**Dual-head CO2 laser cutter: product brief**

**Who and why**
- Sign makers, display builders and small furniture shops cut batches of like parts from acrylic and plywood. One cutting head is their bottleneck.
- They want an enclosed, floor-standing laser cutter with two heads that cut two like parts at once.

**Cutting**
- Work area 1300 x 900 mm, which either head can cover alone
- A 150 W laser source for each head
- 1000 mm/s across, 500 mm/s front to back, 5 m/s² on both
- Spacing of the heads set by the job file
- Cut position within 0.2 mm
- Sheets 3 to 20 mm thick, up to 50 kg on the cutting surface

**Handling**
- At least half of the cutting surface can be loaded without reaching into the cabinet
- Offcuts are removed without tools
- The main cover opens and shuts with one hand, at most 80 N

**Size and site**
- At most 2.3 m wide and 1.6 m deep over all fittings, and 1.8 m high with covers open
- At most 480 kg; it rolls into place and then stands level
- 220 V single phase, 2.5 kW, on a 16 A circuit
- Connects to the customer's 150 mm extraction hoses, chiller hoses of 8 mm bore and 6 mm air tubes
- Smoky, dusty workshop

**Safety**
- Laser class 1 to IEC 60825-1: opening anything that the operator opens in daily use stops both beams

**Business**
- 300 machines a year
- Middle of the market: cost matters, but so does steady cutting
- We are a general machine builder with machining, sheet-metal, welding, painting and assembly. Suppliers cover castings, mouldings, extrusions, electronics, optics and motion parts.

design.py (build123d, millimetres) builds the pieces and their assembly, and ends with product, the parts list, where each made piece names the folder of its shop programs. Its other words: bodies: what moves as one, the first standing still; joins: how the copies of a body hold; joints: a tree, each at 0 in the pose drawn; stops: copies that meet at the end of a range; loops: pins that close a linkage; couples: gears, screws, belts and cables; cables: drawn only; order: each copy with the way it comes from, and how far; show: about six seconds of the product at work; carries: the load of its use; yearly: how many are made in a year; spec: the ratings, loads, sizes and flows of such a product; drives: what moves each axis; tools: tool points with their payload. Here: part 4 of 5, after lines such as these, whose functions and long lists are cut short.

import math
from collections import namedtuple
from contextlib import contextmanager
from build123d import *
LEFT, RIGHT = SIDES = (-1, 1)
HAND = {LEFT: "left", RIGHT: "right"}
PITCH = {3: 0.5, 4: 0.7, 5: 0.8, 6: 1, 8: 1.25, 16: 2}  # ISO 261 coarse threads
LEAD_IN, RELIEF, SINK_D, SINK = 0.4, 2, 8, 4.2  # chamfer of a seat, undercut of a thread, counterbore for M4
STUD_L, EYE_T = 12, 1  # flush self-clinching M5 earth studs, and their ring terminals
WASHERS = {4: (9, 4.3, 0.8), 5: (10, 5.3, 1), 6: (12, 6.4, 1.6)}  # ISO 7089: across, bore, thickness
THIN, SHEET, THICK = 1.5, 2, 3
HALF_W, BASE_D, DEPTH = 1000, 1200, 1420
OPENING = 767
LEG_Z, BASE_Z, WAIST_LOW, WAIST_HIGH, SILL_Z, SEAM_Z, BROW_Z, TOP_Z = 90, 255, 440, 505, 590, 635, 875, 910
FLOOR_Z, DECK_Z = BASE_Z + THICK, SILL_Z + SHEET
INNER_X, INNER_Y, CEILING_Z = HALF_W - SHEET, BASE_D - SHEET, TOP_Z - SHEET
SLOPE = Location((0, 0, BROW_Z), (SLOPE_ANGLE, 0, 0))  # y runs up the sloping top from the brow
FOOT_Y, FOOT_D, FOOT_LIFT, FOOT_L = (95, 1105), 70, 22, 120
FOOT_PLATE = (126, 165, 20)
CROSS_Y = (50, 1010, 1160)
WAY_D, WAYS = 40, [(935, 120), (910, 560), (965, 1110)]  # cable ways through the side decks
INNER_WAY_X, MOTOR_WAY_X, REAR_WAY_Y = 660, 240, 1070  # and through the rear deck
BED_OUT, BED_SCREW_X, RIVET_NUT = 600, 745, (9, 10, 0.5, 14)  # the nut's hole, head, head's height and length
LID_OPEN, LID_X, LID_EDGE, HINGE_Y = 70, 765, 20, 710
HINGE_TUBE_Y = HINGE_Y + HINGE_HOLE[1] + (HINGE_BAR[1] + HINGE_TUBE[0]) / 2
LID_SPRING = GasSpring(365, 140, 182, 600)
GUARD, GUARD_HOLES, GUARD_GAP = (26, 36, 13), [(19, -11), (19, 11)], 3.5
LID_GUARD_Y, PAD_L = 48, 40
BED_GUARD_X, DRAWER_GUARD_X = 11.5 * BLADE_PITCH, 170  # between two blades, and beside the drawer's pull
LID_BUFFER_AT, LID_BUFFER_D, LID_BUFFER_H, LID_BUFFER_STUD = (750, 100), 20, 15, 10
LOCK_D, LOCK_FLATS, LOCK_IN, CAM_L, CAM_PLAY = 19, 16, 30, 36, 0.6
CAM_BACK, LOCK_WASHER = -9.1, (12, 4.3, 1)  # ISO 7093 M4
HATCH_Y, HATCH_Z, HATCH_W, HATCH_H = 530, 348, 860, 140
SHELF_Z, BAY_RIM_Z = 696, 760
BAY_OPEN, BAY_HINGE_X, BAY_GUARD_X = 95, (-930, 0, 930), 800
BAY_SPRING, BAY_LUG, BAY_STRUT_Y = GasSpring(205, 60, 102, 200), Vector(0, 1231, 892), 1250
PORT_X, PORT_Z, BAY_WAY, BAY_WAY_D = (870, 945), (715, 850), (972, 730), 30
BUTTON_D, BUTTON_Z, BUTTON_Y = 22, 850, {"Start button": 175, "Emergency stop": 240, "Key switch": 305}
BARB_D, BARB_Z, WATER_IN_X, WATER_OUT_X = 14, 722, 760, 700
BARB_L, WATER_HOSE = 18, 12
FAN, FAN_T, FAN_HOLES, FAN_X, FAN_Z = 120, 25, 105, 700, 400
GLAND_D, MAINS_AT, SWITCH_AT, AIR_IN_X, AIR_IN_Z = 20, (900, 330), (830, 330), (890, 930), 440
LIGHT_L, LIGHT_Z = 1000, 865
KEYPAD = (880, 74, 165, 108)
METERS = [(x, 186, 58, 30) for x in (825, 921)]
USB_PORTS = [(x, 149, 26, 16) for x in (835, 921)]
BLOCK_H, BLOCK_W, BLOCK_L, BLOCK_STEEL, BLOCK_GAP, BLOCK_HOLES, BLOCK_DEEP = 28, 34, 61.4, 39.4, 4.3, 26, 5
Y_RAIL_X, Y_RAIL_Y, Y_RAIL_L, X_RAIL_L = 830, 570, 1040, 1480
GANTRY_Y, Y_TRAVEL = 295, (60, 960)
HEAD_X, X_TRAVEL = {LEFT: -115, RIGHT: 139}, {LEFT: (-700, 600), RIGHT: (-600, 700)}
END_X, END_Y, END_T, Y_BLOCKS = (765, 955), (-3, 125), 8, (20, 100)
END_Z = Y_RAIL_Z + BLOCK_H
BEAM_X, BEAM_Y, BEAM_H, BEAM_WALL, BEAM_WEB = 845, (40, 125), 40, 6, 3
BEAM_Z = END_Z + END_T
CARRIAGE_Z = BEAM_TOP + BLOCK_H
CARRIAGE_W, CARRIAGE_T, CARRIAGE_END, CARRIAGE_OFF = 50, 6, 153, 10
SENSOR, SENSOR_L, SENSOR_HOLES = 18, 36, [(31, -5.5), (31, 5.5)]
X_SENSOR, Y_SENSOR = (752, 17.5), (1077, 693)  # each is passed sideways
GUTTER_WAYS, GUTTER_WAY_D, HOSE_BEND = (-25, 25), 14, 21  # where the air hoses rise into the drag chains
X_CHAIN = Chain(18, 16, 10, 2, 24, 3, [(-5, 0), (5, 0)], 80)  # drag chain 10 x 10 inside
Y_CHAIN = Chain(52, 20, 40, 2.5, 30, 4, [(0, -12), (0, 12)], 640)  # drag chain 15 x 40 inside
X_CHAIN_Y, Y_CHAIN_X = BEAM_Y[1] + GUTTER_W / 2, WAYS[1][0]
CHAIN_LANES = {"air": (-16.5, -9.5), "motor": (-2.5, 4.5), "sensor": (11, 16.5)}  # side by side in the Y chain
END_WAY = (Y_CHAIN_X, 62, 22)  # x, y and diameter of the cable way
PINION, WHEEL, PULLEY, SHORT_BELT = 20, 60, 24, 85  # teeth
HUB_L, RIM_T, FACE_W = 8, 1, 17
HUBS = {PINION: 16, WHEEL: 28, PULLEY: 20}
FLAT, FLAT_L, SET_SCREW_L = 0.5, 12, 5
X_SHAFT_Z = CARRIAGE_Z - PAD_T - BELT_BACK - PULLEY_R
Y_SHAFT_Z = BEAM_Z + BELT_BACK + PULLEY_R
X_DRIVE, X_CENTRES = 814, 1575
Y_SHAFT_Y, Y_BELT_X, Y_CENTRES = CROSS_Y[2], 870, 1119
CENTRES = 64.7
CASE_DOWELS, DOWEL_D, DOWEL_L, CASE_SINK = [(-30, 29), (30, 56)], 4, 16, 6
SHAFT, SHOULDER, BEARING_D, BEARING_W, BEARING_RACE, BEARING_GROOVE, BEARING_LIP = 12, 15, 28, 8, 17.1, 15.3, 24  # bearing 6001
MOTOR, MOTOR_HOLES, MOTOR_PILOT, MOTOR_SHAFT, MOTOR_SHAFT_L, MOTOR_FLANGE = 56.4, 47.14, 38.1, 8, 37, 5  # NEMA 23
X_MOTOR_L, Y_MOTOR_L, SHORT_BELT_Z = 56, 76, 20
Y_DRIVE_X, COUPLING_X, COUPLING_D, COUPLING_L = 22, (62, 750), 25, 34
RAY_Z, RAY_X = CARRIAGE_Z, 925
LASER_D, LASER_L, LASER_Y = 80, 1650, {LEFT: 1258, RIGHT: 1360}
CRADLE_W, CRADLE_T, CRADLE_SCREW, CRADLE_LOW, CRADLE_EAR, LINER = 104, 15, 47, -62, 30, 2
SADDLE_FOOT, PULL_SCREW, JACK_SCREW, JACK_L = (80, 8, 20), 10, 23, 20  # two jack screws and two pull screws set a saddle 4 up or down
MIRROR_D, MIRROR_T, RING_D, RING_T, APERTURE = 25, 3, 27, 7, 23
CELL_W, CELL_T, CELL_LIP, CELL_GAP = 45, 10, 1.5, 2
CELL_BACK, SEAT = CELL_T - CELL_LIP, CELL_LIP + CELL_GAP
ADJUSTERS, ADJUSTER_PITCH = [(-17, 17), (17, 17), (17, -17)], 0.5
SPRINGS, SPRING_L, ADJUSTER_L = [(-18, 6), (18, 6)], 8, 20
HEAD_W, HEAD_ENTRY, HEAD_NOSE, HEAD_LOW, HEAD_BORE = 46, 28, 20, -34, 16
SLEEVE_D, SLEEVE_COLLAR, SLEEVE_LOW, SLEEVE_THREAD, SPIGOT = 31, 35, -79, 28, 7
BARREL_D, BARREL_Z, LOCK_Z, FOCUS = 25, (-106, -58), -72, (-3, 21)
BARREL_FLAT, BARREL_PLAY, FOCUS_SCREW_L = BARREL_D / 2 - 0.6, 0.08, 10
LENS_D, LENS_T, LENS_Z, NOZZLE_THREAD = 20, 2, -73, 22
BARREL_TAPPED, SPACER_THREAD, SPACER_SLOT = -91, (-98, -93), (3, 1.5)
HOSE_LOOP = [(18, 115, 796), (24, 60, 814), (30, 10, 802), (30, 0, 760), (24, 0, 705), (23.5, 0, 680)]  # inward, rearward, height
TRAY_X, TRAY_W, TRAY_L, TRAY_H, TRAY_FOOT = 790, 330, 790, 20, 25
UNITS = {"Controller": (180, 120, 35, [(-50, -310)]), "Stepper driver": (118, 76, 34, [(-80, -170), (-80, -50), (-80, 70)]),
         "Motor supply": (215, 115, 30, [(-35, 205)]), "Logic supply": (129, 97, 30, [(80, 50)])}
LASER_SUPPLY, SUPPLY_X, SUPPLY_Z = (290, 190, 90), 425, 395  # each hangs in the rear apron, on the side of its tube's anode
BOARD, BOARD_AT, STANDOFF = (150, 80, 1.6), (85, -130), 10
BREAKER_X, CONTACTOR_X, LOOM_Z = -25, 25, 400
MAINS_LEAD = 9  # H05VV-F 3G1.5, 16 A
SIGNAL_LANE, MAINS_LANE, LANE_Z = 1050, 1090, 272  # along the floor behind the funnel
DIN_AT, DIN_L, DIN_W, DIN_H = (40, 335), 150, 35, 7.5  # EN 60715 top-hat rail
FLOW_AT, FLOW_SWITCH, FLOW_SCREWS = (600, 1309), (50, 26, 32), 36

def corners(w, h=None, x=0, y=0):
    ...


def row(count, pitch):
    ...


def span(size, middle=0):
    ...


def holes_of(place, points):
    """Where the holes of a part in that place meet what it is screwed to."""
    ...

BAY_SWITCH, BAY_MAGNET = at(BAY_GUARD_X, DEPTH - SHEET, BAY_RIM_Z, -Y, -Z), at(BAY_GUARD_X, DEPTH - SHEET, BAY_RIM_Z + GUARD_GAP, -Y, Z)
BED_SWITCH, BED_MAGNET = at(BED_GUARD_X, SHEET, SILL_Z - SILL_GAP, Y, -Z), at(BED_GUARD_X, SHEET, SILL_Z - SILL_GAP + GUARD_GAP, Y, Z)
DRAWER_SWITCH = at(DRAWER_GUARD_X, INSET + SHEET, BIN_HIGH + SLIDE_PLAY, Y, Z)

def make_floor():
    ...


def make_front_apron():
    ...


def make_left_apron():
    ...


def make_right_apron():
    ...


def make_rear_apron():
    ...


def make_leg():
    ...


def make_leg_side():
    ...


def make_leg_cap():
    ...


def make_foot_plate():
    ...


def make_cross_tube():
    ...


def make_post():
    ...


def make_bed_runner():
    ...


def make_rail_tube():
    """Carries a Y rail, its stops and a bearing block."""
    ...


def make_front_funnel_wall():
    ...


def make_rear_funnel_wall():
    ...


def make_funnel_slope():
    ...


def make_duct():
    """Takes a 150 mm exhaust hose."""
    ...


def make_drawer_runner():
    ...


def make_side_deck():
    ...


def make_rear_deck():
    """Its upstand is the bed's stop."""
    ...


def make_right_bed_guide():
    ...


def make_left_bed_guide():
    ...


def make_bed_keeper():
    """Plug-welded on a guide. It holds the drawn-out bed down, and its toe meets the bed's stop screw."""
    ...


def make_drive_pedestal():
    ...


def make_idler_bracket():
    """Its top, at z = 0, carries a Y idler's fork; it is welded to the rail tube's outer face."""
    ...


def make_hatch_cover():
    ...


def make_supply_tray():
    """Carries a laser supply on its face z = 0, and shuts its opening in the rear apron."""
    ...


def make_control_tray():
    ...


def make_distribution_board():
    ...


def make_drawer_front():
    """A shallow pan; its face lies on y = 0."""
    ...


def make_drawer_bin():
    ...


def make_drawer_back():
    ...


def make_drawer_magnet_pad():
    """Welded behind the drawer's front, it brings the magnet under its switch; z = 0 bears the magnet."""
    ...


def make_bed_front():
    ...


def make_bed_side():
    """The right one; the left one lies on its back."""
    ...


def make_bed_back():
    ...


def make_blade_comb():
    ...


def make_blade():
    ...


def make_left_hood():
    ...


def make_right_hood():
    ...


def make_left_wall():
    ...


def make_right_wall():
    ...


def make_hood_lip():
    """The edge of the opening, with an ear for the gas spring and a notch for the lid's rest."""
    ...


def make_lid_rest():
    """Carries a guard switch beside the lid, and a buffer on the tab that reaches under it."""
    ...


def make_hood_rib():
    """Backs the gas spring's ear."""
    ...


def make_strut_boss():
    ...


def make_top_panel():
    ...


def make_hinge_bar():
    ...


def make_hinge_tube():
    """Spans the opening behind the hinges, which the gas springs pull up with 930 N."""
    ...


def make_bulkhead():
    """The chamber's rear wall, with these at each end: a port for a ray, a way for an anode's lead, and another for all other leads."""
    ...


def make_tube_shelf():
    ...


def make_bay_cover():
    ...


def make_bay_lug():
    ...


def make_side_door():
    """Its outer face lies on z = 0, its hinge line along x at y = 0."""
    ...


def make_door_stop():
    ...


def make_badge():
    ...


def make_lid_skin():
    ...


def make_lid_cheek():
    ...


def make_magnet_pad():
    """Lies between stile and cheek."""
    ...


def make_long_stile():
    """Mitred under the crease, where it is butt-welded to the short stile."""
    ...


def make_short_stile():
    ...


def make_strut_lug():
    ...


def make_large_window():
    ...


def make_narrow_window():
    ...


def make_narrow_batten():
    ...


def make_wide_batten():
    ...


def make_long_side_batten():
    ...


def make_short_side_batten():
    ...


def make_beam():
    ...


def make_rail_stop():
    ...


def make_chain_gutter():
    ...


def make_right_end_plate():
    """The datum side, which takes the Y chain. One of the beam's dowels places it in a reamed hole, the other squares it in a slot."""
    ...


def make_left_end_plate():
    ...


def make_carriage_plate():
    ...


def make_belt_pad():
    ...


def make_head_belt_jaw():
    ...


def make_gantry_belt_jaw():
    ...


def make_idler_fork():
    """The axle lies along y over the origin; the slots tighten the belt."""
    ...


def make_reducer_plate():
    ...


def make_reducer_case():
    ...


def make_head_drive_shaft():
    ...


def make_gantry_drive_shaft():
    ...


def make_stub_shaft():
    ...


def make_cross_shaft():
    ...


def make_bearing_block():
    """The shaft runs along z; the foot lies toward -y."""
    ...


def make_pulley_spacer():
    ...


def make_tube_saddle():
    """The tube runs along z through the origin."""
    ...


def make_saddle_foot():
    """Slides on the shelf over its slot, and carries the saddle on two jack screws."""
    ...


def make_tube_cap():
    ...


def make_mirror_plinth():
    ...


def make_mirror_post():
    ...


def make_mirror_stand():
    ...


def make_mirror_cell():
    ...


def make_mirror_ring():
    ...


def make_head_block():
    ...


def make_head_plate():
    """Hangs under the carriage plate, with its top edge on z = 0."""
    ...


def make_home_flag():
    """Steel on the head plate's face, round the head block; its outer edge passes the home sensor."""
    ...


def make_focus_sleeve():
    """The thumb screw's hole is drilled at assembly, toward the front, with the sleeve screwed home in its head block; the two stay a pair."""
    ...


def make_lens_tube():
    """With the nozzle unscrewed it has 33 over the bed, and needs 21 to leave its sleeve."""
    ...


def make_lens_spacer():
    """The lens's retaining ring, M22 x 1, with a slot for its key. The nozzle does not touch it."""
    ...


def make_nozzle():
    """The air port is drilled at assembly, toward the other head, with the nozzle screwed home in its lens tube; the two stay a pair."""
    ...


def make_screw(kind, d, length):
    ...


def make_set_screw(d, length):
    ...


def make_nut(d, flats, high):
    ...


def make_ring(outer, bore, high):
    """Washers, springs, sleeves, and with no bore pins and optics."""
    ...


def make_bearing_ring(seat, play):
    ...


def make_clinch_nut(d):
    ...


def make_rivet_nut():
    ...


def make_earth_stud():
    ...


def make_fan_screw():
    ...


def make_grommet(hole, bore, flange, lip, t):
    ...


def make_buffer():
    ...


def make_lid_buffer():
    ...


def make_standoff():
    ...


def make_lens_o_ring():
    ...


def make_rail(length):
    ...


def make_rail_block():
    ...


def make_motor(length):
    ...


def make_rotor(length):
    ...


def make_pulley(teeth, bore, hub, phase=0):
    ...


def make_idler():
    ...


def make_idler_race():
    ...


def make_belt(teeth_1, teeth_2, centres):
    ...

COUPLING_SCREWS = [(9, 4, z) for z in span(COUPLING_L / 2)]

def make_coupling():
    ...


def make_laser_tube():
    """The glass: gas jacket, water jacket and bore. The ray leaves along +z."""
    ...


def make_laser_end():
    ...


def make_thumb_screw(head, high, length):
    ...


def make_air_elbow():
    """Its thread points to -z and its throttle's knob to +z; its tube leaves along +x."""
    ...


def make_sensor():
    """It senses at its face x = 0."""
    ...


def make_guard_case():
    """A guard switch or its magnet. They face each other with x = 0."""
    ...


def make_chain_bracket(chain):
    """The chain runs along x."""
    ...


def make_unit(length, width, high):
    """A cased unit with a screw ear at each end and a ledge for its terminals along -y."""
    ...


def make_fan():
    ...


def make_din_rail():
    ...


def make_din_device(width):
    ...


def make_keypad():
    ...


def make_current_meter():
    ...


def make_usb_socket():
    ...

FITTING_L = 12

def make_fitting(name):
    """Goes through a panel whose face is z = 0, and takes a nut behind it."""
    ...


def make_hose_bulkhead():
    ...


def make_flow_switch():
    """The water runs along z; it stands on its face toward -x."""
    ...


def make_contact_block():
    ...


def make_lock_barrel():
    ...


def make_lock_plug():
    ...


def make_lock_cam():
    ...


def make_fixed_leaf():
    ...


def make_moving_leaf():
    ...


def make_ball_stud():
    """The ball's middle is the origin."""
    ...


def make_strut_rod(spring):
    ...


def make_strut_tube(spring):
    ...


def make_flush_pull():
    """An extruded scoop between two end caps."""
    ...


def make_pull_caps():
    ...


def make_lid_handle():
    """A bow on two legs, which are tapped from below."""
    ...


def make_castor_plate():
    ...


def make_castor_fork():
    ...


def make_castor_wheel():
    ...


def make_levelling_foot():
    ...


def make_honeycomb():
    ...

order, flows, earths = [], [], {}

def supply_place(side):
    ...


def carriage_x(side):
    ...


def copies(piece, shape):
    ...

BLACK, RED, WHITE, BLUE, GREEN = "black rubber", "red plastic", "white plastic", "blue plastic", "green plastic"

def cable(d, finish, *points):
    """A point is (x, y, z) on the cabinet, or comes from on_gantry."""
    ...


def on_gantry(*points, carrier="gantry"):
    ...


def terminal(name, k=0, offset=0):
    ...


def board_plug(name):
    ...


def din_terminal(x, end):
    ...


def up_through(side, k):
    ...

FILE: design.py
def behind_funnel(x, lane=SIGNAL_LANE):
    """From the controls round the rear post and along the floor as far as x."""
    return [(900, 940, LOOM_Z), (890, lane - 5, 330), (780, lane, LANE_Z), ((780 + x) / 2, lane, LANE_Z), (x, lane, LANE_Z)]


def to_supply(side, offset, lane=SIGNAL_LANE):
    """To a terminal under the laser supply on that side."""
    _, width, high = LASER_SUPPLY
    x, y, z = (supply_place(side) * Pos(offset, 5 - width / 2, high / 2)).position
    return [*behind_funnel(x + 70, lane), (x + 8, y - 50, z - 22), (x, y - 20, z - 3), (x, y, z)]


def through_rear_deck(x):
    return [(x, REAR_WAY_Y, SILL_Z - 30), (x, REAR_WAY_Y, DECK_Z + 10), (x, REAR_WAY_Y + 30, 645)]


def from_floor(x):
    return [*behind_funnel(x + 70), (x + 5, REAR_WAY_Y - 10, LANE_Z + 60)]


def inner_way(side):
    """Into the bay under the cross shaft: the way to the front tube."""
    x, z = side * INNER_WAY_X, BAY_WAY[1]
    return [*through_rear_deck(x), (x, Y_SHAFT_Y, 672), (x, Y_SHAFT_Y + 21, 705), (x, INNER_Y, z - 2), (x, BASE_D + 18, z)]


def outer_way(side):
    """Into the bay at its corner: the way to the rear tube."""
    x, z = BAY_WAY
    return [*up_through(side, 2), (side * x, BASE_D - 35, z - 8), (side * x, BASE_D + 5, z)]


def earth(panel):
    """From a panel's ring terminal out into the air."""
    carrier, spot = earths[panel]
    return [(carrier, tuple((spot * Pos(7, 0, z)).position)) for z in (EYE_T, 24)]


def wire_earth():
    cable(3, GREEN, (MAINS_AT[0], BASE_D - 40, MAINS_AT[1]), *earth("Rear apron-1")[::-1])
    cable(3, GREEN, *earth("Rear apron-1"), (910, 1080, 400), *outer_way(RIGHT), (962, 1214, 760), (955, 1212, 850), (860, 1212, 880), *earth("Bulkhead-1")[::-1])
    slack = [(660, 1232, 876), (630, 1232, 868), (625, 1250, 860), (660, 1258, 862)]  # a loop that lets the bay cover open
    cable(3, GREEN, *earth("Bulkhead-1"), *slack, *earth("Bay cover-1")[::-1])
    for fixed, hinged in (("Left wall-1", "Side door-1"), ("Right wall-1", "Side door-2")):
        cable(3, GREEN, *earth(fixed), *earth(hinged)[::-1])
    cable(3, GREEN, *earth("Top panel-1"), (756, HINGE_TUBE_Y, TOP_Z - 38), (758, HINGE_Y - 20, TOP_Z - 26), *earth("Lid skin-1")[::-1])


def wire_trays():
    gland = [(MAINS_AT[0], y, MAINS_AT[1]) for y in (BASE_D + 24, BASE_D - 40)]
    line, load = [[(SWITCH_AT[0], INNER_Y - deep, SWITCH_AT[1] + up) for deep in (44, 70)] for up in (-10, 10)]
    cable(MAINS_LEAD, BLACK, *gland, (MAINS_AT[0] - 30, BASE_D - 95, MAINS_AT[1] - 10), *line[::-1])
    cable(MAINS_LEAD, BLACK, *load, (MAINS_AT[0], CROSS_Y[1] + 30, LOOM_Z), (MAINS_AT[0], CROSS_Y[1] - 40, LOOM_Z), *din_terminal(BREAKER_X, 1)[::-1])
    fused, fed, switched = (din_terminal(x, end)[:2] for x, end in ((BREAKER_X, -1), (CONTACTOR_X, 1), (CONTACTOR_X, -1)))
    cable(MAINS_LEAD, BLACK, *fused, (TRAY_X + DIN_AT[0] + 10, HATCH_Y + DIN_AT[1], LOOM_Z - 12), *fed[::-1])
    cable(MAINS_LEAD, BLACK, *din_terminal(BREAKER_X, -1), *terminal("Logic supply", 0, 30)[::-1])
    cable(MAINS_LEAD, BLACK, *din_terminal(CONTACTOR_X, -1), *terminal("Motor supply", 0, 60)[::-1])
    jumpers = [(terminal("Logic supply", 0, -30), board_plug("24 V in")),
               (board_plug("controller"), terminal("Controller", 0, 70)), (board_plug("protect inputs"), terminal("Controller", 0, 62)),
               (board_plug("contactor"), din_terminal(CONTACTOR_X - 20, -1))]
    for k in range(3):
        jumpers += [(terminal("Motor supply", 0, -20 * k), terminal("Stepper driver", k)), (terminal("Controller", 0, -70 + 12 * k), terminal("Stepper driver", k, -35))]
    for start, end in jumpers:
        cable(5, BLACK, *start, *end[::-1])
    for k, s in enumerate(SIDES):
        cable(MAINS_LEAD, BLACK, *switched, (880, 875, LOOM_Z), *to_supply(-s, 60, MAINS_LANE))
        cable(4, BLACK, *board_plug(f"{HAND[s]} enable"), *to_supply(-s, -25))
        cable(5, BLACK, *terminal("Controller", 0, 12 * k - 30), *to_supply(-s, -45))
        cable(3, BLACK, *board_plug(f"{HAND[s]} fan"), *behind_funnel(s * FAN_X + 40), (s * FAN_X, 1160, 300), (s * FAN_X, INNER_Y - FAN_T / 2, FAN_Z - FAN / 2))


def wire_cabinet():
    def to_panel(x, up, deep):
        return [*up_through(RIGHT, 0), (980, 110, 680), (980, 110, 810), (935, 115, 845), *(tuple((SLOPE * Pos(x + u, up, -deep - v)).position) for u, v in ((20, 10), (0, 0)))]

    cable(5, BLACK, *terminal("Controller", 0, 55), *to_panel(KEYPAD[0] + 50, KEYPAD[1], 26))
    for x, up, _, _ in USB_PORTS:
        cable(4, BLACK, *terminal("Controller", 0, 45), *to_panel(x, up, 24))
    for name, y in BUTTON_Y.items():
        cable(4, BLACK, *board_plug(name.lower()), *up_through(RIGHT, 0), (980, 160, 680), (980, y, 790), (980, y, BUTTON_Z - 18))
    cable(6, BLACK, *terminal("Stepper driver", 2, 35), *from_floor(MOTOR_WAY_X), *through_rear_deck(MOTOR_WAY_X), (200, 1170, 675), (150, 1184, 708),
          (115, Y_SHAFT_Y + 8, 733), (Y_DRIVE_X + Y_MOTOR_L - 7, Y_SHAFT_Y, Y_SHAFT_Z + CENTRES - MOTOR / 2 - 5))
    cable(4, BLACK, *terminal("Controller", 0, 5), *up_through(RIGHT, 2), (940, 1170, 660), (895, 1184, 675), (Y_RAIL_X, 1190, 700), (770, 1186, 690), (770, 1120, 635),
          (800, Y_SENSOR[0] + 5, 640), (801, Y_SENSOR[0], Y_SENSOR[1] - SENSOR_L))
    cable(4, BLACK, *board_plug("light"), *up_through(RIGHT, 2), (975, 1180, 720), (955, 1188, LIGHT_Z - 20), (925, 1188, LIGHT_Z), (LIGHT_L / 2 + 40, 1188, LIGHT_Z), (LIGHT_L / 2, 1188, LIGHT_Z))
    to_bay = {LEFT: [*from_floor(-INNER_WAY_X), *inner_way(LEFT)], RIGHT: [*outer_way(RIGHT), (960, 1235, 710), (958, 1370, 704), (930, 1400, 704), (860, 1402, 704)]}
    to_flow = {LEFT: [(-635, 1245, 712), (-605, 1275, 712)], RIGHT: [(760, 1400, 702), (660, 1392, 702), (605, 1350, 708)]}
    to_cathode = {LEFT: [(-700, 1238, 714), (-795, 1255, 714)], RIGHT: [(825, 1380, 714)]}
    to_left = [*behind_funnel(-780), (-890, SIGNAL_LANE - 5, 330), (-900, 940, LOOM_Z)]
    cable(4, BLACK, *board_plug("bay cover"), *to_bay[RIGHT], (BAY_GUARD_X + 10, 1410, 712), *holes_of(BAY_SWITCH, [(GUARD[0], 0, GUARD[2] / 2)]))
    to_front = [(860, 200, LOOM_Z), (775, 105, 420), (770, 50, 440)]  # round the end of the front funnel wall
    cable(4, BLACK, *board_plug("bed"), *to_front, (BED_GUARD_X + 20, 46, 480), (BED_GUARD_X, 18, 525), *holes_of(BED_SWITCH, [(GUARD[0], 0, GUARD[2] / 2)]))
    cable(4, BLACK, *board_plug("drawer"), *to_front, (500, 48, 440), (DRAWER_GUARD_X + 50, 46, 435), (DRAWER_GUARD_X + 4, 38, 418),
          *holes_of(DRAWER_SWITCH, [(GUARD[0], 0, GUARD[2] / 2)]))
    for k, s in enumerate(SIDES):
        to_switch = holes_of(SLOPE, [(s * x, LID_GUARD_Y, z) for x, z in ((940, -70), (820, -44), (OPENING + GUARD[0], -31))])
        cable(4, BLACK, *board_plug(f"{HAND[s]} lid"), *to_left * (s == LEFT), *up_through(s, 0), (s * 980, 100, 680), (s * 980, 65, 780), *to_switch)
        cable(4, BLACK, *board_plug(f"{HAND[s]} flow"), *to_bay[s], *to_flow[s], (s * FLOW_AT[0], FLOW_AT[1] + s * FLOW_SWITCH[1] / 2, 712))
        cable(3, BLUE, *to_panel(METERS[k][0] + 10, METERS[k][1], 22)[::-1], *to_bay[s], *to_cathode[s], electrode(s, s))
        cable(3, BLUE, *to_panel(*METERS[k][:2], 22)[::-1], *to_supply(-s, -80))


def electrode(tube, end):
    return end * (LASER_L / 2 - 9), LASER_Y[tube], RAY_Z - 21


def wire_anodes():
    """Silicone lead of 6 in a sleeve of 10, from the top of each laser supply."""
    def outlet(side):
        _, width, high = LASER_SUPPLY
        return holes_of(supply_place(side), [(side * 110, width / 2, high - 10), (side * 135, width / 2 + 22, high - 10)])

    cable(10, RED, *outlet(RIGHT), (635, 1085, 520), *inner_way(RIGHT), (700, 1238, 714), (790, 1255, 714), electrode(LEFT, RIGHT))
    cable(10, RED, *outlet(LEFT), (-660, 1155, 505), (-800, 1155, 500), (-930, 1120, 490), *outer_way(LEFT)[1:], (-960, 1235, 714), (-953, 1290, 708), (-900, 1350, 708),
          (-835, 1360, 716), electrode(RIGHT, LEFT))


def pipe_water():
    """Silicone hose 8 x 12, under 1 bar; each end has a spring clip"""
    tail_y, flow_z = DEPTH - FITTING_L - BARB_L, SHELF_Z + FLOW_SWITCH[2] / 2
    nipple_x, nipple_z, between = LASER_L / 2 - 50, RAY_Z + 38, sum(LASER_Y.values()) / 2
    for s in SIDES:
        inlet, outlet = (s * (FLOW_AT[0] + u * (FLOW_SWITCH[0] / 2 + BARB_L)) for u in SIDES)
        # From the chiller to the anode's end of the tube.
        cable(WATER_HOSE, WHITE, (-s * WATER_IN_X, tail_y, BARB_Z), (-s * 755, 1350, 716), (-s * 720, between, 730), (-s * 695, between, 790), (-s * 715, between, 850),
              (-s * (nipple_x - 10), LASER_Y[s], 848), (-s * nipple_x, LASER_Y[s], nipple_z))
        # The flow switch lies in the return, so it sees only water that has passed the tube.
        cable(WATER_HOSE, WHITE, (s * nipple_x, LASER_Y[s], nipple_z), (s * (nipple_x - 5), LASER_Y[s], 848), (s * 730, LASER_Y[s], 875), (s * 580, between, 855),
              (s * 510, between, 790), (s * 515, between, 735), (inlet, FLOW_AT[1], flow_z))
        cable(WATER_HOSE, WHITE, (outlet, FLOW_AT[1], flow_z), (s * 682, 1321, flow_z), (s * WATER_OUT_X, 1360, 717), (s * WATER_OUT_X, tail_y, BARB_Z))


def chain_bend(fixed, moving, least):
    """Where a drag chain's bend begins. The chain is just long enough to follow its moving end back to least."""
    return fixed + (moving - least) / 2


def y_chain(lane=0):
    """From the bracket on the deck round the bend to the bracket under the right end plate."""
    x, low, high = Y_CHAIN_X + lane, DECK_Z + Y_CHAIN.height / 2, END_Z - Y_CHAIN.height / 2
    bend, r = chain_bend(Y_CHAIN.end, GANTRY_Y, Y_TRAVEL[0]), (high - low) / 2
    return [(x, Y_CHAIN.end, low), (x, bend, low), (x, bend + r, low + r), (x, bend, high), *on_gantry((x, END_Y[1], high))]


def x_chain(side):
    """From the bracket in the gutter round the bend to the bracket on the carriage plate."""
    low, high = (z + X_CHAIN.height / 2 for z in (BEAM_Z + THIN, CARRIAGE_Z + CARRIAGE_T))
    bend, r = chain_bend(X_CHAIN.end, side * HEAD_X[side], X_TRAVEL[RIGHT][0]), (high - low) / 2
    return [*on_gantry(*[(side * x, X_CHAIN_Y, z) for x, z in ((X_CHAIN.end, low), (bend, low), (bend + r, low + r), (bend, high))]),
            *on_gantry((carriage_x(side) + side * X_CHAIN.bracket / 2, X_CHAIN_Y, high), carrier=f"{HAND[side]} head")]


def wire_gantry():
    def through_chain(lane, side):
        x, y = Y_CHAIN_X + 0.6 * lane, WAYS[1][1] + 4 * side
        return [(x, y - 10, SILL_Z - 70), (x, y, SILL_Z), (x, y + 20, DECK_Z + 15), (Y_CHAIN_X + lane, Y_CHAIN.end - Y_CHAIN.bracket, DECK_Z + 11), *y_chain(lane),
                *on_gantry((Y_CHAIN_X + lane, END_Y[1] - Y_CHAIN.bracket, END_Z - 11))]

    cable(Y_CHAIN.height, "black plastic", *y_chain())
    for k, s in enumerate(SIDES):
        def to_side(lead, off, lane):
            """Up through the end plate, over the right Y belt, and for the left side through the beam."""
            x, y = END_WAY[0] + off, END_WAY[1] + 3.5 * s
            return [*through_chain(CHAIN_LANES[lead][k], s), *on_gantry((x, y + 10, END_Z - 12), (x, y, END_Z + 4), (x - 2, y, 730), (890, lane, 748)),
                    *on_gantry((860, lane, 740), (820, lane, 728), (-BEAM_X + 10, lane, 728), (-860, lane, 742)) * (s == LEFT)]

        socket = BEAM_Y[1] - X_MOTOR_L + 7
        cable(6, BLACK, *terminal("Stepper driver", k, 35), *to_side("motor", -3, 102),
              *on_gantry((s * 875, socket, 800), (s * (X_DRIVE + MOTOR / 2 + 5), socket, X_SHAFT_Z + CENTRES)))
        cable(4, BLACK, *terminal("Controller", 0, 15 + 10 * k), *to_side("sensor", 4, 62),
              *on_gantry((s * 850, 28, 740), (s * 800, 0, 717), (s * (X_SENSOR[0] + SENSOR / 2), -4, 715)))
        cable(X_CHAIN.height, "black plastic", *x_chain(s))
        lane, hole = CHAIN_LANES["air"][k], GUTTER_WAYS[k]
        arc = [(HOSE_BEND * math.cos(turn), HOSE_BEND * math.sin(turn)) for turn in map(math.radians, row(7, 30))]
        back = [(Y_CHAIN_X + lane - HOSE_BEND - v, END_Y[1] - Y_CHAIN.bracket - u, END_Z - 11) for u, v in arc[1:]]
        rise = [(hole + (s if v > 0 else 1) * (HOSE_BEND - u), BEAM_Z + v) for u, v in arc]
        under = on_gantry(*back, (back[-1][0], 108, 688), (854, 126, 692), (847, 138, 696), (835, X_CHAIN_Y + 3, 698),
                          *[(x, X_CHAIN_Y, z) for x, z in ((780, 699), (hole + 200, 699), (hole + 35, BEAM_Z - HOSE_BEND), *rise, (hole + s * 35, 724))])
        loop = on_gantry((carriage_x(s) - s * (X_CHAIN.bracket / 2 + 4), X_CHAIN_Y, CARRIAGE_Z + CARRIAGE_T + 9), *[(HEAD_X[s] - s * u, v, z) for u, v, z in HOSE_LOOP],
                         carrier=f"{HAND[s]} head")
        cable(6, WHITE, (AIR_IN_X[k], BASE_D - FITTING_L, AIR_IN_Z), (AIR_IN_X[k], 1100, AIR_IN_Z), (Y_CHAIN_X, 640, 460), *through_chain(lane, s), *under, *x_chain(s), *loop)


for stage in (wire_trays, wire_earth, wire_cabinet, wire_anodes, pipe_water, wire_gantry):
    stage()


if __name__ == "__main__":
    assembly = Compound(children=[
        *copies("Floor", make_floor()),  # Floor
        *copies("Clinch nut M5", make_clinch_nut(5)),  # Clinch nut M5
        *copies("Leg", make_leg()),  # Leg
        *copies("Foot plate", make_foot_plate()),  # Foot plate
        *copies("Leg side", make_leg_side()),  # Leg side
        *copies("Leg cap", make_leg_cap()),  # Leg cap
        *copies("Front funnel wall", make_front_funnel_wall()),  # Front funnel wall
        *copies("Rear funnel wall", make_rear_funnel_wall()),  # Rear funnel wall
        *copies("Drawer runner", make_drawer_runner()),  # Drawer runner
        *copies("Post", make_post()),  # Post
        *copies("Cross tube", make_cross_tube()),  # Cross tube
        *copies("Bed runner", make_bed_runner()),  # Bed runner
        *copies("Funnel slope", make_funnel_slope()),  # Funnel slope
        *copies("Left apron", make_left_apron()),  # Left apron
        *copies("Clinch nut M4", make_clinch_nut(4)),  # Clinch nut M4
        *copies("Clinch nut M6", make_clinch_nut(6)),  # Clinch nut M6
        *copies("Right apron", make_right_apron()),  # Right apron
        *copies("Rail tube", make_rail_tube()),  # Rail tube
        *copies("Rear deck", make_rear_deck()),  # Rear deck
        *copies("Drive pedestal", make_drive_pedestal()),  # Drive pedestal
        *copies("Side deck", make_side_deck()),  # Side deck
        *copies("Left bed guide", make_left_bed_guide()),  # Left bed guide
        *copies("Clinch nut M3", make_clinch_nut(3)),  # Clinch nut M3
        *copies("Idler bracket", make_idler_bracket()),  # Idler bracket
        *copies("Right bed guide", make_right_bed_guide()),  # Right bed guide
        *copies("Bed keeper", make_bed_keeper()),  # Bed keeper
        *copies("Front apron", make_front_apron()),  # Front apron
        *copies("Rear apron", make_rear_apron()),  # Rear apron
        *copies("Earth stud", make_earth_stud()),  # Earth stud
        *copies("Duct", make_duct()),  # Duct
        *copies("Castor plate", make_castor_plate()),  # Castor plate
        *copies("Castor fork", make_castor_fork()),  # Castor fork
        *copies("Castor wheel", make_castor_wheel()),  # Castor wheel
        *copies("Levelling foot", make_levelling_foot()),  # Levelling foot
        *copies("Foot nut", make_nut(16, 24, 14.8)),  # Foot nut
        *copies("Earth lug", make_ring(12, 5.3, 1)),  # Earth lug
        *copies("Earth nut", make_nut(5, 8, 4.7)),  # Earth nut
        *copies("Deck grommet", make_grommet(WAY_D, 32, 46, 2.2, SHEET)),  # Deck grommet
        *copies("Fan", make_fan()),  # Fan
        *copies("Fan screw", make_fan_screw()),  # Fan screw
        *copies("Mains gland", make_fitting("Mains gland")),  # Mains gland
        *copies("Gland nut", make_nut(GLAND_D, 26, 5)),  # Gland nut
        *copies("Main switch", make_fitting("Main switch")),  # Main switch
        *copies("Switch block", make_contact_block()),  # Switch block
        *copies("Air bulkhead", make_fitting("Air bulkhead")),  # Air bulkhead
        *copies("Bulkhead nut", make_nut(BARB_D, 17, 4)),  # Bulkhead nut
        *copies("Supply tray", make_supply_tray()),  # Supply tray
        *copies("Laser supply", make_unit(*LASER_SUPPLY)),  # Laser supply
        *copies("Hatch cover", make_hatch_cover()),  # Hatch cover
        *copies("Control tray", make_control_tray()),  # Control tray
        *copies("Controller", make_unit(*UNITS["Controller"][:3])),  # Controller
        *copies("Stepper driver", make_unit(*UNITS["Stepper driver"][:3])),  # Stepper driver
        *copies("Motor supply", make_unit(*UNITS["Motor supply"][:3])),  # Motor supply
        *copies("Logic supply", make_unit(*UNITS["Logic supply"][:3])),  # Logic supply
        *copies("Standoff", make_standoff()),  # Standoff
        *copies("Distribution board", make_distribution_board()),  # Distribution board
        *copies("DIN rail", make_din_rail()),  # DIN rail
        *copies("Breaker", make_din_device(36)),  # Breaker
        *copies("Contactor", make_din_device(45)),  # Contactor
        *copies("Y rail", make_rail(Y_RAIL_L)),  # Y rail
        *copies("Y block", make_rail_block()),  # Y block
        *copies("Rail stop", make_rail_stop()),  # Rail stop
        *copies("Buffer", make_buffer()),  # Buffer
        *copies("Sensor", make_sensor()),  # Sensor
        *copies("Left end plate", make_left_end_plate()),  # Left end plate
        *copies("Right end plate", make_right_end_plate()),  # Right end plate
        *copies("Beam", make_beam()),  # Beam
        *copies("Chain gutter", make_chain_gutter()),  # Chain gutter
        *copies("Gutter grommet", make_grommet(GUTTER_WAY_D, 10, 18, 2, THIN)),  # Gutter grommet
        *copies("X chain bracket", make_chain_bracket(X_CHAIN)),  # X chain bracket
        *copies("Y chain bracket", make_chain_bracket(Y_CHAIN)),  # Y chain bracket
        *copies("X rail", make_rail(X_RAIL_L)),  # X rail
        *copies("X block", make_rail_block()),  # X block
        *copies("Idler fork", make_idler_fork()),  # Idler fork
        *copies("Idler race", make_idler_race()),  # Idler race
        *copies("Idler", make_idler()),  # Idler
        *copies("Reducer plate", make_reducer_plate()),  # Reducer plate
        *copies("Dowel", make_ring(DOWEL_D, 0, DOWEL_L)),  # Dowel
        *copies("Bearing outer ring", make_bearing_ring(BEARING_D, 0.1)),  # Bearing outer ring
        *copies("Bearing inner ring", make_bearing_ring(SHAFT, 0)),  # Bearing inner ring
        *copies("Head motor", make_motor(X_MOTOR_L)),  # Head motor
        *copies("Head motor rotor", make_rotor(X_MOTOR_L)),  # Head motor rotor
        *copies("Motor pulley", make_pulley(PINION, MOTOR_SHAFT, HUBS[PINION], 0.5)),  # Motor pulley
        *copies("Set screw", make_set_screw(4, SET_SCREW_L)),  # Set screw
        *copies("Head drive shaft", make_head_drive_shaft()),  # Head drive shaft
        *copies("Reducer pulley", make_pulley(WHEEL, SHOULDER, HUBS[WHEEL])),  # Reducer pulley
        *copies("Reducer belt", make_belt(WHEEL, PINION, CENTRES)),  # Reducer belt
        *copies("Reducer case", make_reducer_case()),  # Reducer case
        *copies("Drive pulley", make_pulley(PULLEY, SHAFT, HUBS[PULLEY])),  # Drive pulley
        *copies("Head belt", make_belt(PULLEY, PULLEY, X_CENTRES)),  # Head belt
        *copies("Head belt jaw", make_head_belt_jaw()),  # Head belt jaw
        *copies("Belt pad", make_belt_pad()),  # Belt pad
        *copies("Carriage plate", make_carriage_plate()),  # Carriage plate
        *copies("Head plate", make_head_plate()),  # Head plate
        *copies("Home flag", make_home_flag()),  # Home flag
        *copies("Head block", make_head_block()),  # Head block
        *copies("Focus sleeve", make_focus_sleeve()),  # Focus sleeve
        *copies("Mirror cell", make_mirror_cell()),  # Mirror cell
        *copies("Mirror", make_ring(MIRROR_D, 0, MIRROR_T)),  # Mirror
        *copies("Mirror ring", make_mirror_ring()),  # Mirror ring
        *copies("Adjuster nut", make_ring(9, 4, 3)),  # Adjuster nut
        *copies("Adjuster", make_thumb_screw(8, 8, ADJUSTER_L)),  # Adjuster
        *copies("Mirror spring", make_ring(5, 3.4, SPRING_L)),  # Mirror spring
        *copies("Lens tube", make_lens_tube()),  # Lens tube
        *copies("Lens", make_ring(LENS_D, 0, LENS_T)),  # Lens
        *copies("Lens O-ring", make_lens_o_ring()),  # Lens O-ring
        *copies("Lens spacer", make_lens_spacer()),  # Lens spacer
        *copies("Nozzle", make_nozzle()),  # Nozzle
        *copies("Air elbow", make_air_elbow()),  # Air elbow
        *copies("Focus screw", make_thumb_screw(14, 5, FOCUS_SCREW_L)),  # Focus screw
        *copies("Gantry motor", make_motor(Y_MOTOR_L)),  # Gantry motor
        *copies("Gantry motor rotor", make_rotor(Y_MOTOR_L)),  # Gantry motor rotor
        *copies("Gantry drive shaft", make_gantry_drive_shaft()),  # Gantry drive shaft
        *copies("Coupling", make_coupling()),  # Coupling
        *copies("Cross shaft", make_cross_shaft()),  # Cross shaft
        *copies("Bearing block", make_bearing_block()),  # Bearing block
        *copies("Stub shaft", make_stub_shaft()),  # Stub shaft
        *copies("Pulley spacer", make_pulley_spacer()),  # Pulley spacer
        *copies("Gantry belt", make_belt(PULLEY, PULLEY, Y_CENTRES)),  # Gantry belt
        *copies("Gantry belt jaw", make_gantry_belt_jaw()),  # Gantry belt jaw
        *copies("Mirror post", make_mirror_post()),  # Mirror post
        *copies("Mirror stand", make_mirror_stand()),  # Mirror stand
        *copies("Bulkhead", make_bulkhead()),  # Bulkhead
        *copies("Tube shelf", make_tube_shelf()),  # Tube shelf
        *copies("Left wall", make_left_wall()),  # Left wall
        *copies("Door stop", make_door_stop()),  # Door stop
        *copies("Left hood", make_left_hood()),  # Left hood
        *copies("Hood lip", make_hood_lip()),  # Hood lip
        *copies("Hood rib", make_hood_rib()),  # Hood rib
        *copies("Strut boss", make_strut_boss()),  # Strut boss
        *copies("Right wall", make_right_wall()),  # Right wall
        *copies("Right hood", make_right_hood()),  # Right hood
        *copies("Top panel", make_top_panel()),  # Top panel
        *copies("Hinge bar", make_hinge_bar()),  # Hinge bar
        *copies("Hinge tube", make_hinge_tube()),  # Hinge tube
        *copies("Lid rest", make_lid_rest()),  # Lid rest
        *copies("Lid buffer", make_lid_buffer()),  # Lid buffer
        *copies("Guard switch", make_guard_case()),  # Guard switch
        *copies("Guard magnet", make_guard_case()),  # Guard magnet
        *copies("Bay grommet", make_grommet(BAY_WAY_D, 24, 35, 2.2, SHEET)),  # Bay grommet
        *copies("Hose bulkhead", make_hose_bulkhead()),  # Hose bulkhead
        *copies("Flow switch", make_flow_switch()),  # Flow switch
        *copies("Tube saddle", make_tube_saddle()),  # Tube saddle
        *copies("Saddle foot", make_saddle_foot()),  # Saddle foot
        *copies("Jack screw", make_set_screw(5, JACK_L)),  # Jack screw
        *copies("Laser tube", make_laser_tube()),  # Laser tube

        *copies("Laser end", make_laser_end()),  # Laser end
        *copies("Tube liner", make_ring(LASER_D + 2 * LINER + 0.8, LASER_D, CRADLE_T)),  # Tube liner
        *copies("Tube cap", make_tube_cap()),  # Tube cap
        *copies("Mirror plinth", make_mirror_plinth()),  # Mirror plinth
        *copies("Keypad", make_keypad()),  # Keypad
        *copies("Current meter", make_current_meter()),  # Current meter
        *copies("USB socket", make_usb_socket()),  # USB socket
        *copies("Emergency stop", make_fitting("Emergency stop")),  # Emergency stop
        *copies("Contact block", make_contact_block()),  # Contact block
        *copies("Key switch", make_fitting("Key switch")),  # Key switch
        *copies("Start button", make_fitting("Start button")),  # Start button
        *copies("Work light", make_unit(LIGHT_L, 20, 12)),  # Work light
        *copies("Badge", make_badge()),  # Badge
        *copies("Bay cover", make_bay_cover()),  # Bay cover
        *copies("Bay lug", make_bay_lug()),  # Bay lug
        *copies("Bay ball stud", make_ball_stud()),  # Bay ball stud
        *copies("Bay strut rod", make_strut_rod(BAY_SPRING)),  # Bay strut rod
        *copies("Bay strut tube", make_strut_tube(BAY_SPRING)),  # Bay strut tube
        *copies("Fixed leaf", make_fixed_leaf()),  # Fixed leaf
        *copies("Moving leaf", make_moving_leaf()),  # Moving leaf
        *copies("Side door", make_side_door()),  # Side door
        *copies("Lock barrel", make_lock_barrel()),  # Lock barrel
        *copies("Lock plug", make_lock_plug()),  # Lock plug
        *copies("Lock nut", make_nut(LOCK_D, 22, 3)),  # Lock nut
        *copies("Lock cam", make_lock_cam()),  # Lock cam
        *copies("Lock washer", make_ring(*LOCK_WASHER)),  # Lock washer
        *copies("Lid skin", make_lid_skin()),  # Lid skin
        *copies("Long stile", make_long_stile()),  # Long stile
        *copies("Short stile", make_short_stile()),  # Short stile
        *copies("Strut lug", make_strut_lug()),  # Strut lug
        *copies("Lid cheek", make_lid_cheek()),  # Lid cheek
        *copies("Magnet pad", make_magnet_pad()),  # Magnet pad
        *copies("Lid handle", make_lid_handle()),  # Lid handle
        *copies("Large window", make_large_window()),  # Large window
        *copies("Narrow batten", make_narrow_batten()),  # Narrow batten
        *copies("Wide batten", make_wide_batten()),  # Wide batten
        *copies("Long side batten", make_long_side_batten()),  # Long side batten
        *copies("Narrow window", make_narrow_window()),  # Narrow window
        *copies("Short side batten", make_short_side_batten()),  # Short side batten
        *copies("Ball stud", make_ball_stud()),  # Ball stud
        *copies("Strut rod", make_strut_rod(LID_SPRING)),  # Strut rod
        *copies("Strut tube", make_strut_tube(LID_SPRING)),  # Strut tube
        *copies("Bed front", make_bed_front()),  # Bed front
        *copies("Bed side", make_bed_side()),  # Bed side
        *copies("Bed back", make_bed_back()),  # Bed back
        *copies("Blade comb", make_blade_comb()),  # Blade comb
        *copies("Rivet nut", make_rivet_nut()),  # Rivet nut
        *copies("Blade", make_blade()),  # Blade
        *copies("Honeycomb", make_honeycomb()),  # Honeycomb
        *copies("Pull caps", make_pull_caps()),  # Pull caps
        *copies("Flush pull", make_flush_pull()),  # Flush pull
        *copies("Drawer bin", make_drawer_bin()),  # Drawer bin
        *copies("Drawer front", make_drawer_front()),  # Drawer front
        *copies("Drawer back", make_drawer_back()),  # Drawer back
        *copies("Drawer magnet pad", make_drawer_magnet_pad()),  # Drawer magnet pad
        *copies("Nut M4", make_nut(4, 7, 3.2)),  # Nut M4
        *copies("Nut M6", make_nut(6, 10, 5.2)),  # Nut M6
        *copies("Washer M4", make_ring(*WASHERS[4])),  # Washer M4
        *copies("Washer M5", make_ring(*WASHERS[5])),  # Washer M5
        *copies("Washer M6", make_ring(*WASHERS[6])),  # Washer M6
        *copies("Button screw M4x10", make_screw("Button", 4, 10)),  # Button screw M4x10
        *copies("Button screw M4x12", make_screw("Button", 4, 12)),  # Button screw M4x12
        *copies("Button screw M4x20", make_screw("Button", 4, 20)),  # Button screw M4x20
        *copies("Button screw M4x6", make_screw("Button", 4, 6)),  # Button screw M4x6
        *copies("Button screw M4x8", make_screw("Button", 4, 8)),  # Button screw M4x8
        *copies("Button screw M5x30", make_screw("Button", 5, 30)),  # Button screw M5x30
        *copies("Cap screw M3x10", make_screw("Cap", 3, 10)),  # Cap screw M3x10
        *copies("Cap screw M3x16", make_screw("Cap", 3, 16)),  # Cap screw M3x16
        *copies("Cap screw M3x25", make_screw("Cap", 3, 25)),  # Cap screw M3x25
        *copies("Cap screw M3x6", make_screw("Cap", 3, 6)),  # Cap screw M3x6
        *copies("Cap screw M3x8", make_screw("Cap", 3, 8)),  # Cap screw M3x8
        *copies("Cap screw M4x10", make_screw("Cap", 4, 10)),  # Cap screw M4x10
        *copies("Cap screw M4x12", make_screw("Cap", 4, 12)),  # Cap screw M4x12
        *copies("Cap screw M4x16", make_screw("Cap", 4, 16)),  # Cap screw M4x16
        *copies("Cap screw M4x25", make_screw("Cap", 4, 25)),  # Cap screw M4x25
        *copies("Cap screw M4x40", make_screw("Cap", 4, 40)),  # Cap screw M4x40
        *copies("Cap screw M4x55", make_screw("Cap", 4, 55)),  # Cap screw M4x55
        *copies("Cap screw M4x6", make_screw("Cap", 4, 6)),  # Cap screw M4x6
        *copies("Cap screw M4x8", make_screw("Cap", 4, 8)),  # Cap screw M4x8
        *copies("Cap screw M5x12", make_screw("Cap", 5, 12)),  # Cap screw M5x12
        *copies("Cap screw M5x16", make_screw("Cap", 5, 16)),  # Cap screw M5x16
        *copies("Cap screw M5x20", make_screw("Cap", 5, 20)),  # Cap screw M5x20
        *copies("Cap screw M5x30", make_screw("Cap", 5, 30)),  # Cap screw M5x30
        *copies("Cap screw M5x40", make_screw("Cap", 5, 40)),  # Cap screw M5x40
        *copies("Cap screw M5x8", make_screw("Cap", 5, 8)),  # Cap screw M5x8
        *copies("Cap screw M6x10", make_screw("Cap", 6, 10)),  # Cap screw M6x10
        *copies("Cap screw M6x16", make_screw("Cap", 6, 16)),  # Cap screw M6x16
        *copies("Cap screw M6x40", make_screw("Cap", 6, 40)),  # Cap screw M6x40
        *copies("Cap screw M6x50", make_screw("Cap", 6, 50)),  # Cap screw M6x50
    ])


# ---------------------------------------------------------------- product

def made(material, finish, *names):
    return {name: {"folder": name.lower().replace(" ", "_"), "material": material, "finish": finish} for name in names}


def bought(name, material=None, finish=None, grams=None, *threads, **more):
    entry = {"bought": name, "material": material, "finish": finish, "grams": grams, "threads": threads, **more}
    return {key: value for key, value in entry.items() if value}


def thread(male, d, start, end, pitch=None):
    """start and end are points, or heights on the piece's axis."""
    start, end = [p if isinstance(p, tuple) else (0, 0, p) for p in (start, end)]
    return {"male": male, "d": d, "pitch": pitch or PITCH[d], "from": start, "to": end}


def hub_thread(bore, teeth):
    return thread(False, 4, (bore / 2, 0, HUB_L / 2), (HUBS[teeth] / 2, 0, HUB_L / 2))


def with_threads(pieces):
    """The threads by which made pieces screw into each other, and those that take adjusters and feet."""
    for name, planned in {
        "Mirror cell": thread(False, RING_D, CELL_BACK, MIRROR_T, 1), "Mirror ring": thread(True, RING_D, 0, RING_T, 1),
        "Head block": thread(False, SLEEVE_THREAD, HEAD_LOW, HEAD_LOW + SPIGOT, 1), "Focus sleeve": thread(True, SLEEVE_THREAD, HEAD_LOW + RELIEF, HEAD_LOW + SPIGOT, 1),
        "Lens tube": thread(False, NOZZLE_THREAD, BARREL_Z[0], BARREL_TAPPED, 1), "Nozzle": thread(True, NOZZLE_THREAD, BARREL_Z[0] + RELIEF, BARREL_Z[0] + SPIGOT, 1),
        "Lens spacer": thread(True, NOZZLE_THREAD, *SPACER_THREAD, 1),
    }.items():
        pieces[name]["threads"] = [planned]
    pieces["Mirror cell"]["threads"] += [thread(False, 4, (*p, CELL_BACK), (*p, -CELL_LIP), ADJUSTER_PITCH) for p in ADJUSTERS]
    pieces["Foot plate"]["threads"] = [thread(False, 16, *span(FOOT_PLATE[2]))]
    return pieces


GREY, ORANGE, ANODISED = "#c6c9ca paint", "#d23a0e paint", "black anodised aluminium"
X_GUIDE, Y_GUIDE = (f"profile rail and carriage 15, standard, {length} long, two carriages, 11.4 kN" for length in (X_RAIL_L, Y_RAIL_L))
BLOCK_THREADS = [thread(False, 4, (x, y, BLOCK_H), (x, y, BLOCK_H - BLOCK_DEEP)) for x, y in corners(BLOCK_HOLES)]
FLOW_THREADS = [thread(False, 4, (-FLOW_SWITCH[2] / 2, 0, z), (10 - FLOW_SWITCH[2] / 2, 0, z)) for z in span(FLOW_SCREWS)]
X_MOTOR = "NEMA stepper motor 23, 56 x 56, D shaft 8 x 37, 1.2 N m, 2.8 A"
Y_MOTOR = "NEMA stepper motor 23, 56 x 76, D shaft 8 x 37, 1.9 N m, 2.8 A"
IDLER = "toothed idler pulley HTD 3M, 24 teeth, 15 mm belt, on two ball bearings, bore 5"
CASTOR = "swivel castor, top plate 72 x 72, 70 x 28 nylon, 200 kg"
LASER = "CO2 laser tube 150 W, 80 x 1650, water-cooled, with a silicone cap on its anode"
CAM_LOCK = "cam lock 19 x 7, keyed alike"
HINGE = "cabinet hinge 50 x 54, two screws a leaf"
STRUT, BAY_STRUT = (f"gas spring 8/18, stroke {g.stroke}, length {g.length}, {g.newtons} N, damped both ways, ball sockets" for g in (LID_SPRING, BAY_SPRING))
PULL = "flush pull 98 x 36, aluminium with snap-in end caps"

product = {
    "name": "Dual-head CO2 laser cutter",
    "yearly": 300,
    "pieces": with_threads({
        **made("steel DC01", GREY, "Front apron", "Left apron", "Right apron", "Rear apron", "Front funnel wall", "Rear funnel wall", "Funnel slope", "Drawer runner",
               "Side deck", "Rear deck", "Left bed guide", "Right bed guide", "Hatch cover", "Drawer front", "Drawer bin", "Drawer back", "Left hood", "Right hood",
               "Left wall", "Right wall", "Hood rib", "Top panel", "Bulkhead", "Tube shelf", "Bay cover", "Side door", "Door stop", "Floor", "Leg", "Leg side",
               "Leg cap", "Bed keeper"),
        **made("mild steel S235", GREY, "Foot plate", "Hood lip", "Cross tube", "Post", "Bed runner", "Rail tube", "Duct", "Strut boss", "Drive pedestal",
               "Idler bracket", "Hinge bar", "Hinge tube", "Lid rest", "Bay lug", "Drawer magnet pad"),
        **made("steel DC01", ORANGE, "Lid skin", "Lid cheek", "Narrow batten", "Wide batten", "Long side batten", "Short side batten"),
        **made("mild steel S235", ORANGE, "Long stile", "Short stile", "Strut lug", "Magnet pad"),
        **made("steel DC01", "black paint", "Bed front", "Blade comb", "Chain gutter"),
        **made("steel DC01", "blackened steel", "Mirror stand", "Home flag"),
        **made("mild steel S235", "black paint", "Bed side", "Bed back"),
        **made("galvanised steel DX51D", "zinc steel", "Supply tray", "Control tray"),
        **made("aluminium 6063-T6", ANODISED, "Beam", "Blade"),
        **made("aluminium 6061-T6", ANODISED, "Left end plate", "Right end plate", "Rail stop", "Carriage plate", "Belt pad", "Head belt jaw", "Gantry belt jaw",
               "Idler fork", "Reducer plate", "Reducer case", "Bearing block", "Tube saddle", "Tube cap", "Mirror cell", "Head block", "Head plate", "Focus sleeve",
               "Lens tube", "Nozzle", "Saddle foot"),
        **made("aluminium 6061-T6", "aluminium", "Pulley spacer", "Mirror plinth", "Mirror post", "Lens spacer"),
        **made("steel C45", "blackened steel", "Head drive shaft", "Gantry drive shaft", "Stub shaft", "Cross shaft"),
        **made("brass C360", "brass", "Mirror ring"),
        **made("acrylic", "#c9a962 plastic", "Large window", "Narrow window"),
        **made("acrylic", "white plastic", "Badge"),
        **made("FR4", "green plastic", "Distribution board"),
        "Y rail": bought(Y_GUIDE, "bearing steel", "ground steel", 1500),
        "Y block": bought(Y_GUIDE, "bearing steel", "ground steel", 180, *BLOCK_THREADS),
        "X rail": bought(X_GUIDE, "bearing steel", "ground steel", 2150),
        "X block": bought(X_GUIDE, "bearing steel", "ground steel", 180, *BLOCK_THREADS),
        "Buffer": bought("self-adhesive polyurethane bumper 19 x 19 x 6", "rubber", "black rubber", 2.5),
        "Head motor": bought(X_MOTOR, "laminated steel", "black paint", 520),
        "Head motor rotor": bought(X_MOTOR, "steel", "ground steel", 180),
        "Gantry motor": bought(Y_MOTOR, "laminated steel", "black paint", 770),
        "Gantry motor rotor": bought(Y_MOTOR, "steel", "ground steel", 280),
        "Motor pulley": bought("timing pulley HTD 3M, 20 teeth, 15 mm belt, bore 8", "aluminium 6061", "aluminium", 14, hub_thread(MOTOR_SHAFT, PINION)),
        "Reducer pulley": bought("timing pulley HTD 3M, 60 teeth, 15 mm belt, bore 15", "aluminium 6061", "aluminium", 125, hub_thread(SHOULDER, WHEEL)),
        "Drive pulley": bought("timing pulley HTD 3M, 24 teeth, 15 mm belt, bore 12", "aluminium 6061", "aluminium", 18, hub_thread(SHAFT, PULLEY)),
        "Idler": bought(IDLER, "aluminium 6061", "aluminium", 20),
        "Idler race": bought(IDLER, "bearing steel", "ground steel", 6),
        "Reducer belt": bought(f"timing belt HTD 3M, 15 wide, endless, {SHORT_BELT} teeth", "rubber", "black rubber", 10, flexible=True),
        "Head belt": bought("timing belt HTD 3M, 15 wide, 3222 long", "rubber", "black rubber", 120, flexible=True),  # an open length whose ends meet in the jaw
        "Gantry belt": bought("timing belt HTD 3M, 15 wide, 2310 long", "rubber", "black rubber", 85, flexible=True),  # an open length whose ends meet in the jaw
        "Bearing outer ring": bought("BEARING 6001"),
        "Bearing inner ring": bought("BEARING 6001"),
        "Coupling": bought("rigid clamp coupling 12 x 12, 25 x 34", "aluminium 6061", "aluminium", 33, *[thread(False, 3, (x, -0.5, z), (x, -8, z)) for x, _, z in COUPLING_SCREWS]),
        "Set screw": bought(f"ISO4026 M4x{SET_SCREW_L}"),
        "Jack screw": bought(f"ISO4026 M5x{JACK_L}"),
        "Nut M4": bought("ISO4032 M4"),
        "Nut M6": bought("ISO4032 M6"),
        "Rivet nut": bought("blind rivet nut M6, reduced head, sheet 0.5-3, steel", "zinc steel", "zinc steel", 3.3, thread(False, 6, -RIVET_NUT[3] / 2, -RIVET_NUT[3])),
        "Lid buffer": bought("rubber foot with stud 20 x 15, M6 x 10, 17 kg", "rubber", "black rubber", 11, thread(True, 6, 0, -LID_BUFFER_STUD)),
        "X chain bracket": bought("end bracket, sold in pairs with drag chain 10 x 10, R28, 780 long", "PA6", "black plastic", 4),
        "Y chain bracket": bought("end bracket, sold in pairs with drag chain 15 x 40, R38, 600 long", "PA6", "black plastic", 12),
        "Dowel": bought(f"ISO2338 {DOWEL_D}x{DOWEL_L}"),
        "Earth stud": bought(f"STUD M5x{STUD_L}"),
        "Earth nut": bought("ISO4032 M5"),
        "Fan screw": bought("TAPPING 5.5x13"),
        "Bay grommet": bought("rubber grommet for a 30 mm hole, 30 x 24, 2 mm panel", "rubber", "black rubber", 4, flexible=True),
        "Deck grommet": bought("rubber grommet for a 40 mm hole, 40 x 32, 2 mm panel", "rubber", "black rubber", 7, flexible=True),
        "Gutter grommet": bought("rubber grommet for a 14 mm hole, 14 x 10, 1.5 mm panel", "rubber", "black rubber", 1, flexible=True),
        "Foot nut": bought("ISO4032 M16"),
        "Levelling foot": bought("levelling foot M16 x 90, steel base 70, 800 kg", "zinc steel", "zinc steel", 420, thread(True, 16, FOOT_L, 32)),
        "Castor plate": bought(CASTOR, "zinc steel", "zinc steel", 200),
        "Castor fork": bought(CASTOR, "zinc steel", "zinc steel", 170),
        "Castor wheel": bought(CASTOR, "PA6", "#dcc88c plastic", 110),
        "Laser tube": bought(LASER, "glass", "clear", 4200),
        "Laser end": bought(LASER, "aluminium", "#b01820 paint", 90),
        "Tube liner": bought("silicone band 80 x 15 x 2.4", "silicone", "black rubber", 10),
        "Mirror": bought("molybdenum laser mirror 25 x 3", "molybdenum", "chrome", 15),
        "Lens": bought("zinc selenide lens 20, focal length 63.5", "glass", "#e0a020 plastic", 3),
        "Lens O-ring": bought("ORING 16x2"),
        "Adjuster": bought("knurled brass adjusting screw M4 x 0.5, 20 long", "brass", "brass", 5, thread(True, 4, 0, -ADJUSTER_L, ADJUSTER_PITCH)),
        "Adjuster nut": bought("knurled brass lock nut M4 x 0.5", "brass", "brass", 1, thread(False, 4, 0, 3, ADJUSTER_PITCH)),
        "Mirror spring": bought("compression spring 0.8 x 5 x 10 free, 12 N/mm", "spring steel", "blackened steel", 0.3),
        "Focus screw": bought("knurled brass thumb screw M4 x 10", "brass", "brass", 7, thread(True, 4, 0, -FOCUS_SCREW_L)),
        "Air elbow": bought("swivelling push-in elbow with throttle M5, tube 6", "brass", "nickel", 10, thread(True, 5, 0, -4)),
        "Sensor": bought("inductive proximity switch 18 x 18, 24 V, NPN, 8 mm on steel and aluminium alike", "ABS", "black plastic", 40),
        "Guard switch": bought("magnetic guard switch 36 x 26 x 13, two NO reed contacts 24 V 0.5 A, on at 8 mm, off at 15 mm", "PBT", "black plastic", 30),
        "Guard magnet": bought("coded magnet 36 x 26 x 13", "PBT", "black plastic", 20),
        "Laser supply": bought("CO2 laser power supply 220 V 900 W, 40 kV 32 mA, for a 150 W tube", "aluminium", "aluminium", 4000),
        "Controller": bought("DSP laser controller 24 V, four axes, two tubes", "steel", "black paint", 700),
        "Stepper driver": bought("stepper driver 20 to 50 V, 4.2 A peak", "aluminium", "black paint", 280),
        "Motor supply": bought("enclosed power supply 220 V to 48 V 350 W", "aluminium", "aluminium", 760),
        "Logic supply": bought("enclosed power supply 220 V to 24 V 108 W", "aluminium", "aluminium", 340),
        "Flow switch": bought("water flow switch 24 V, for hose of 8 bore", "PA6", "black plastic", 60, *FLOW_THREADS),
        "Work light": bought("LED light bar 24 V 12 W", "aluminium", "white plastic", 260),
        "Fan": bought("fan 120 x 25, 24 V 3 W", "PBT", "black plastic", 150),
        "Earth lug": bought("ring terminal M5, 2.5 mm2", "copper", "tin", 0.8),
        "Standoff": bought("hexagon standoff M3 x 10, male and female", "brass", "brass", 2, thread(True, 3, 0, -6), thread(False, 3, STANDOFF, 3)),
        "DIN rail": bought("DIN rail 35 x 7.5, 150 long", "zinc steel", "zinc steel", 50),
        "Breaker": bought("circuit breaker, two poles, 230 V C16, DIN rail clip", "PA6", "white plastic", 220),
        "Contactor": bought("contactor 25 A with 1 NO auxiliary contact, coil 24 V with diode, DIN rail clip", "PA6", "grey plastic", 350),
        "Keypad": bought("laser controller keypad with screen, 24 V, snap-in", "ABS", "#d8d6cf plastic", 300),
        "Current meter": bought("digital panel meter 50 mA, two-wire, loop-powered, snap-in", "ABS", "dark grey plastic", 30),
        "USB socket": bought("USB panel socket, snap-in", "ABS", "grey plastic", 10),
        "Emergency stop": bought("emergency stop head 22 mm, mushroom 40, twist to release", "PA6", "red plastic", 35, thread(True, BUTTON_D, 0, -FITTING_L, 1)),
        "Key switch": bought("key switch head 22 mm, two positions", "zinc", "chrome", 50, thread(True, BUTTON_D, 0, -FITTING_L, 1)),
        "Start button": bought("push button head 22 mm, flush, spring return", "PA6", "green plastic", 20, thread(True, BUTTON_D, 0, -FITTING_L, 1)),
        "Contact block": bought("contact block 1 NO 1 NC 10 A on its ring nut", "PA6", "black plastic", 30, thread(False, BUTTON_D, 0, FITTING_L, 1)),
        "Mains gland": bought("cable gland M20", "PA6", "black plastic", 12, thread(True, GLAND_D, 0, -FITTING_L, 1.5)),
        "Gland nut": bought("gland lock nut M20 x 1.5", "PA6", "black plastic", 2, thread(False, GLAND_D, 0, 5, 1.5)),
        "Main switch": bought("main switch knob 22 mm, red on yellow", "PA6", "red plastic", 30, thread(True, BUTTON_D, 0, -FITTING_L, 1)),
        "Switch block": bought("switch disconnector, two poles, 230 V 20 A, on its ring nut", "PA6", "black plastic", 60, thread(False, BUTTON_D, 0, FITTING_L, 1)),
        "Air bulkhead": bought("push-in bulkhead union M14 x 1, tube 6", "brass", "nickel", 22, thread(True, BARB_D, 0, -FITTING_L, 1)),
        "Hose bulkhead": bought("bulkhead fitting M14 x 1, two tails for hose of 8 bore", "brass", "brass", 28, thread(True, BARB_D, 0, -FITTING_L, 1)),
        "Bulkhead nut": bought("panel nut M14 x 1", "brass", "brass", 4, thread(False, BARB_D, 0, 4, 1)),
        "Lock barrel": bought(CAM_LOCK, "zinc", "chrome", 14, thread(True, LOCK_D, 0, -7, 1)),
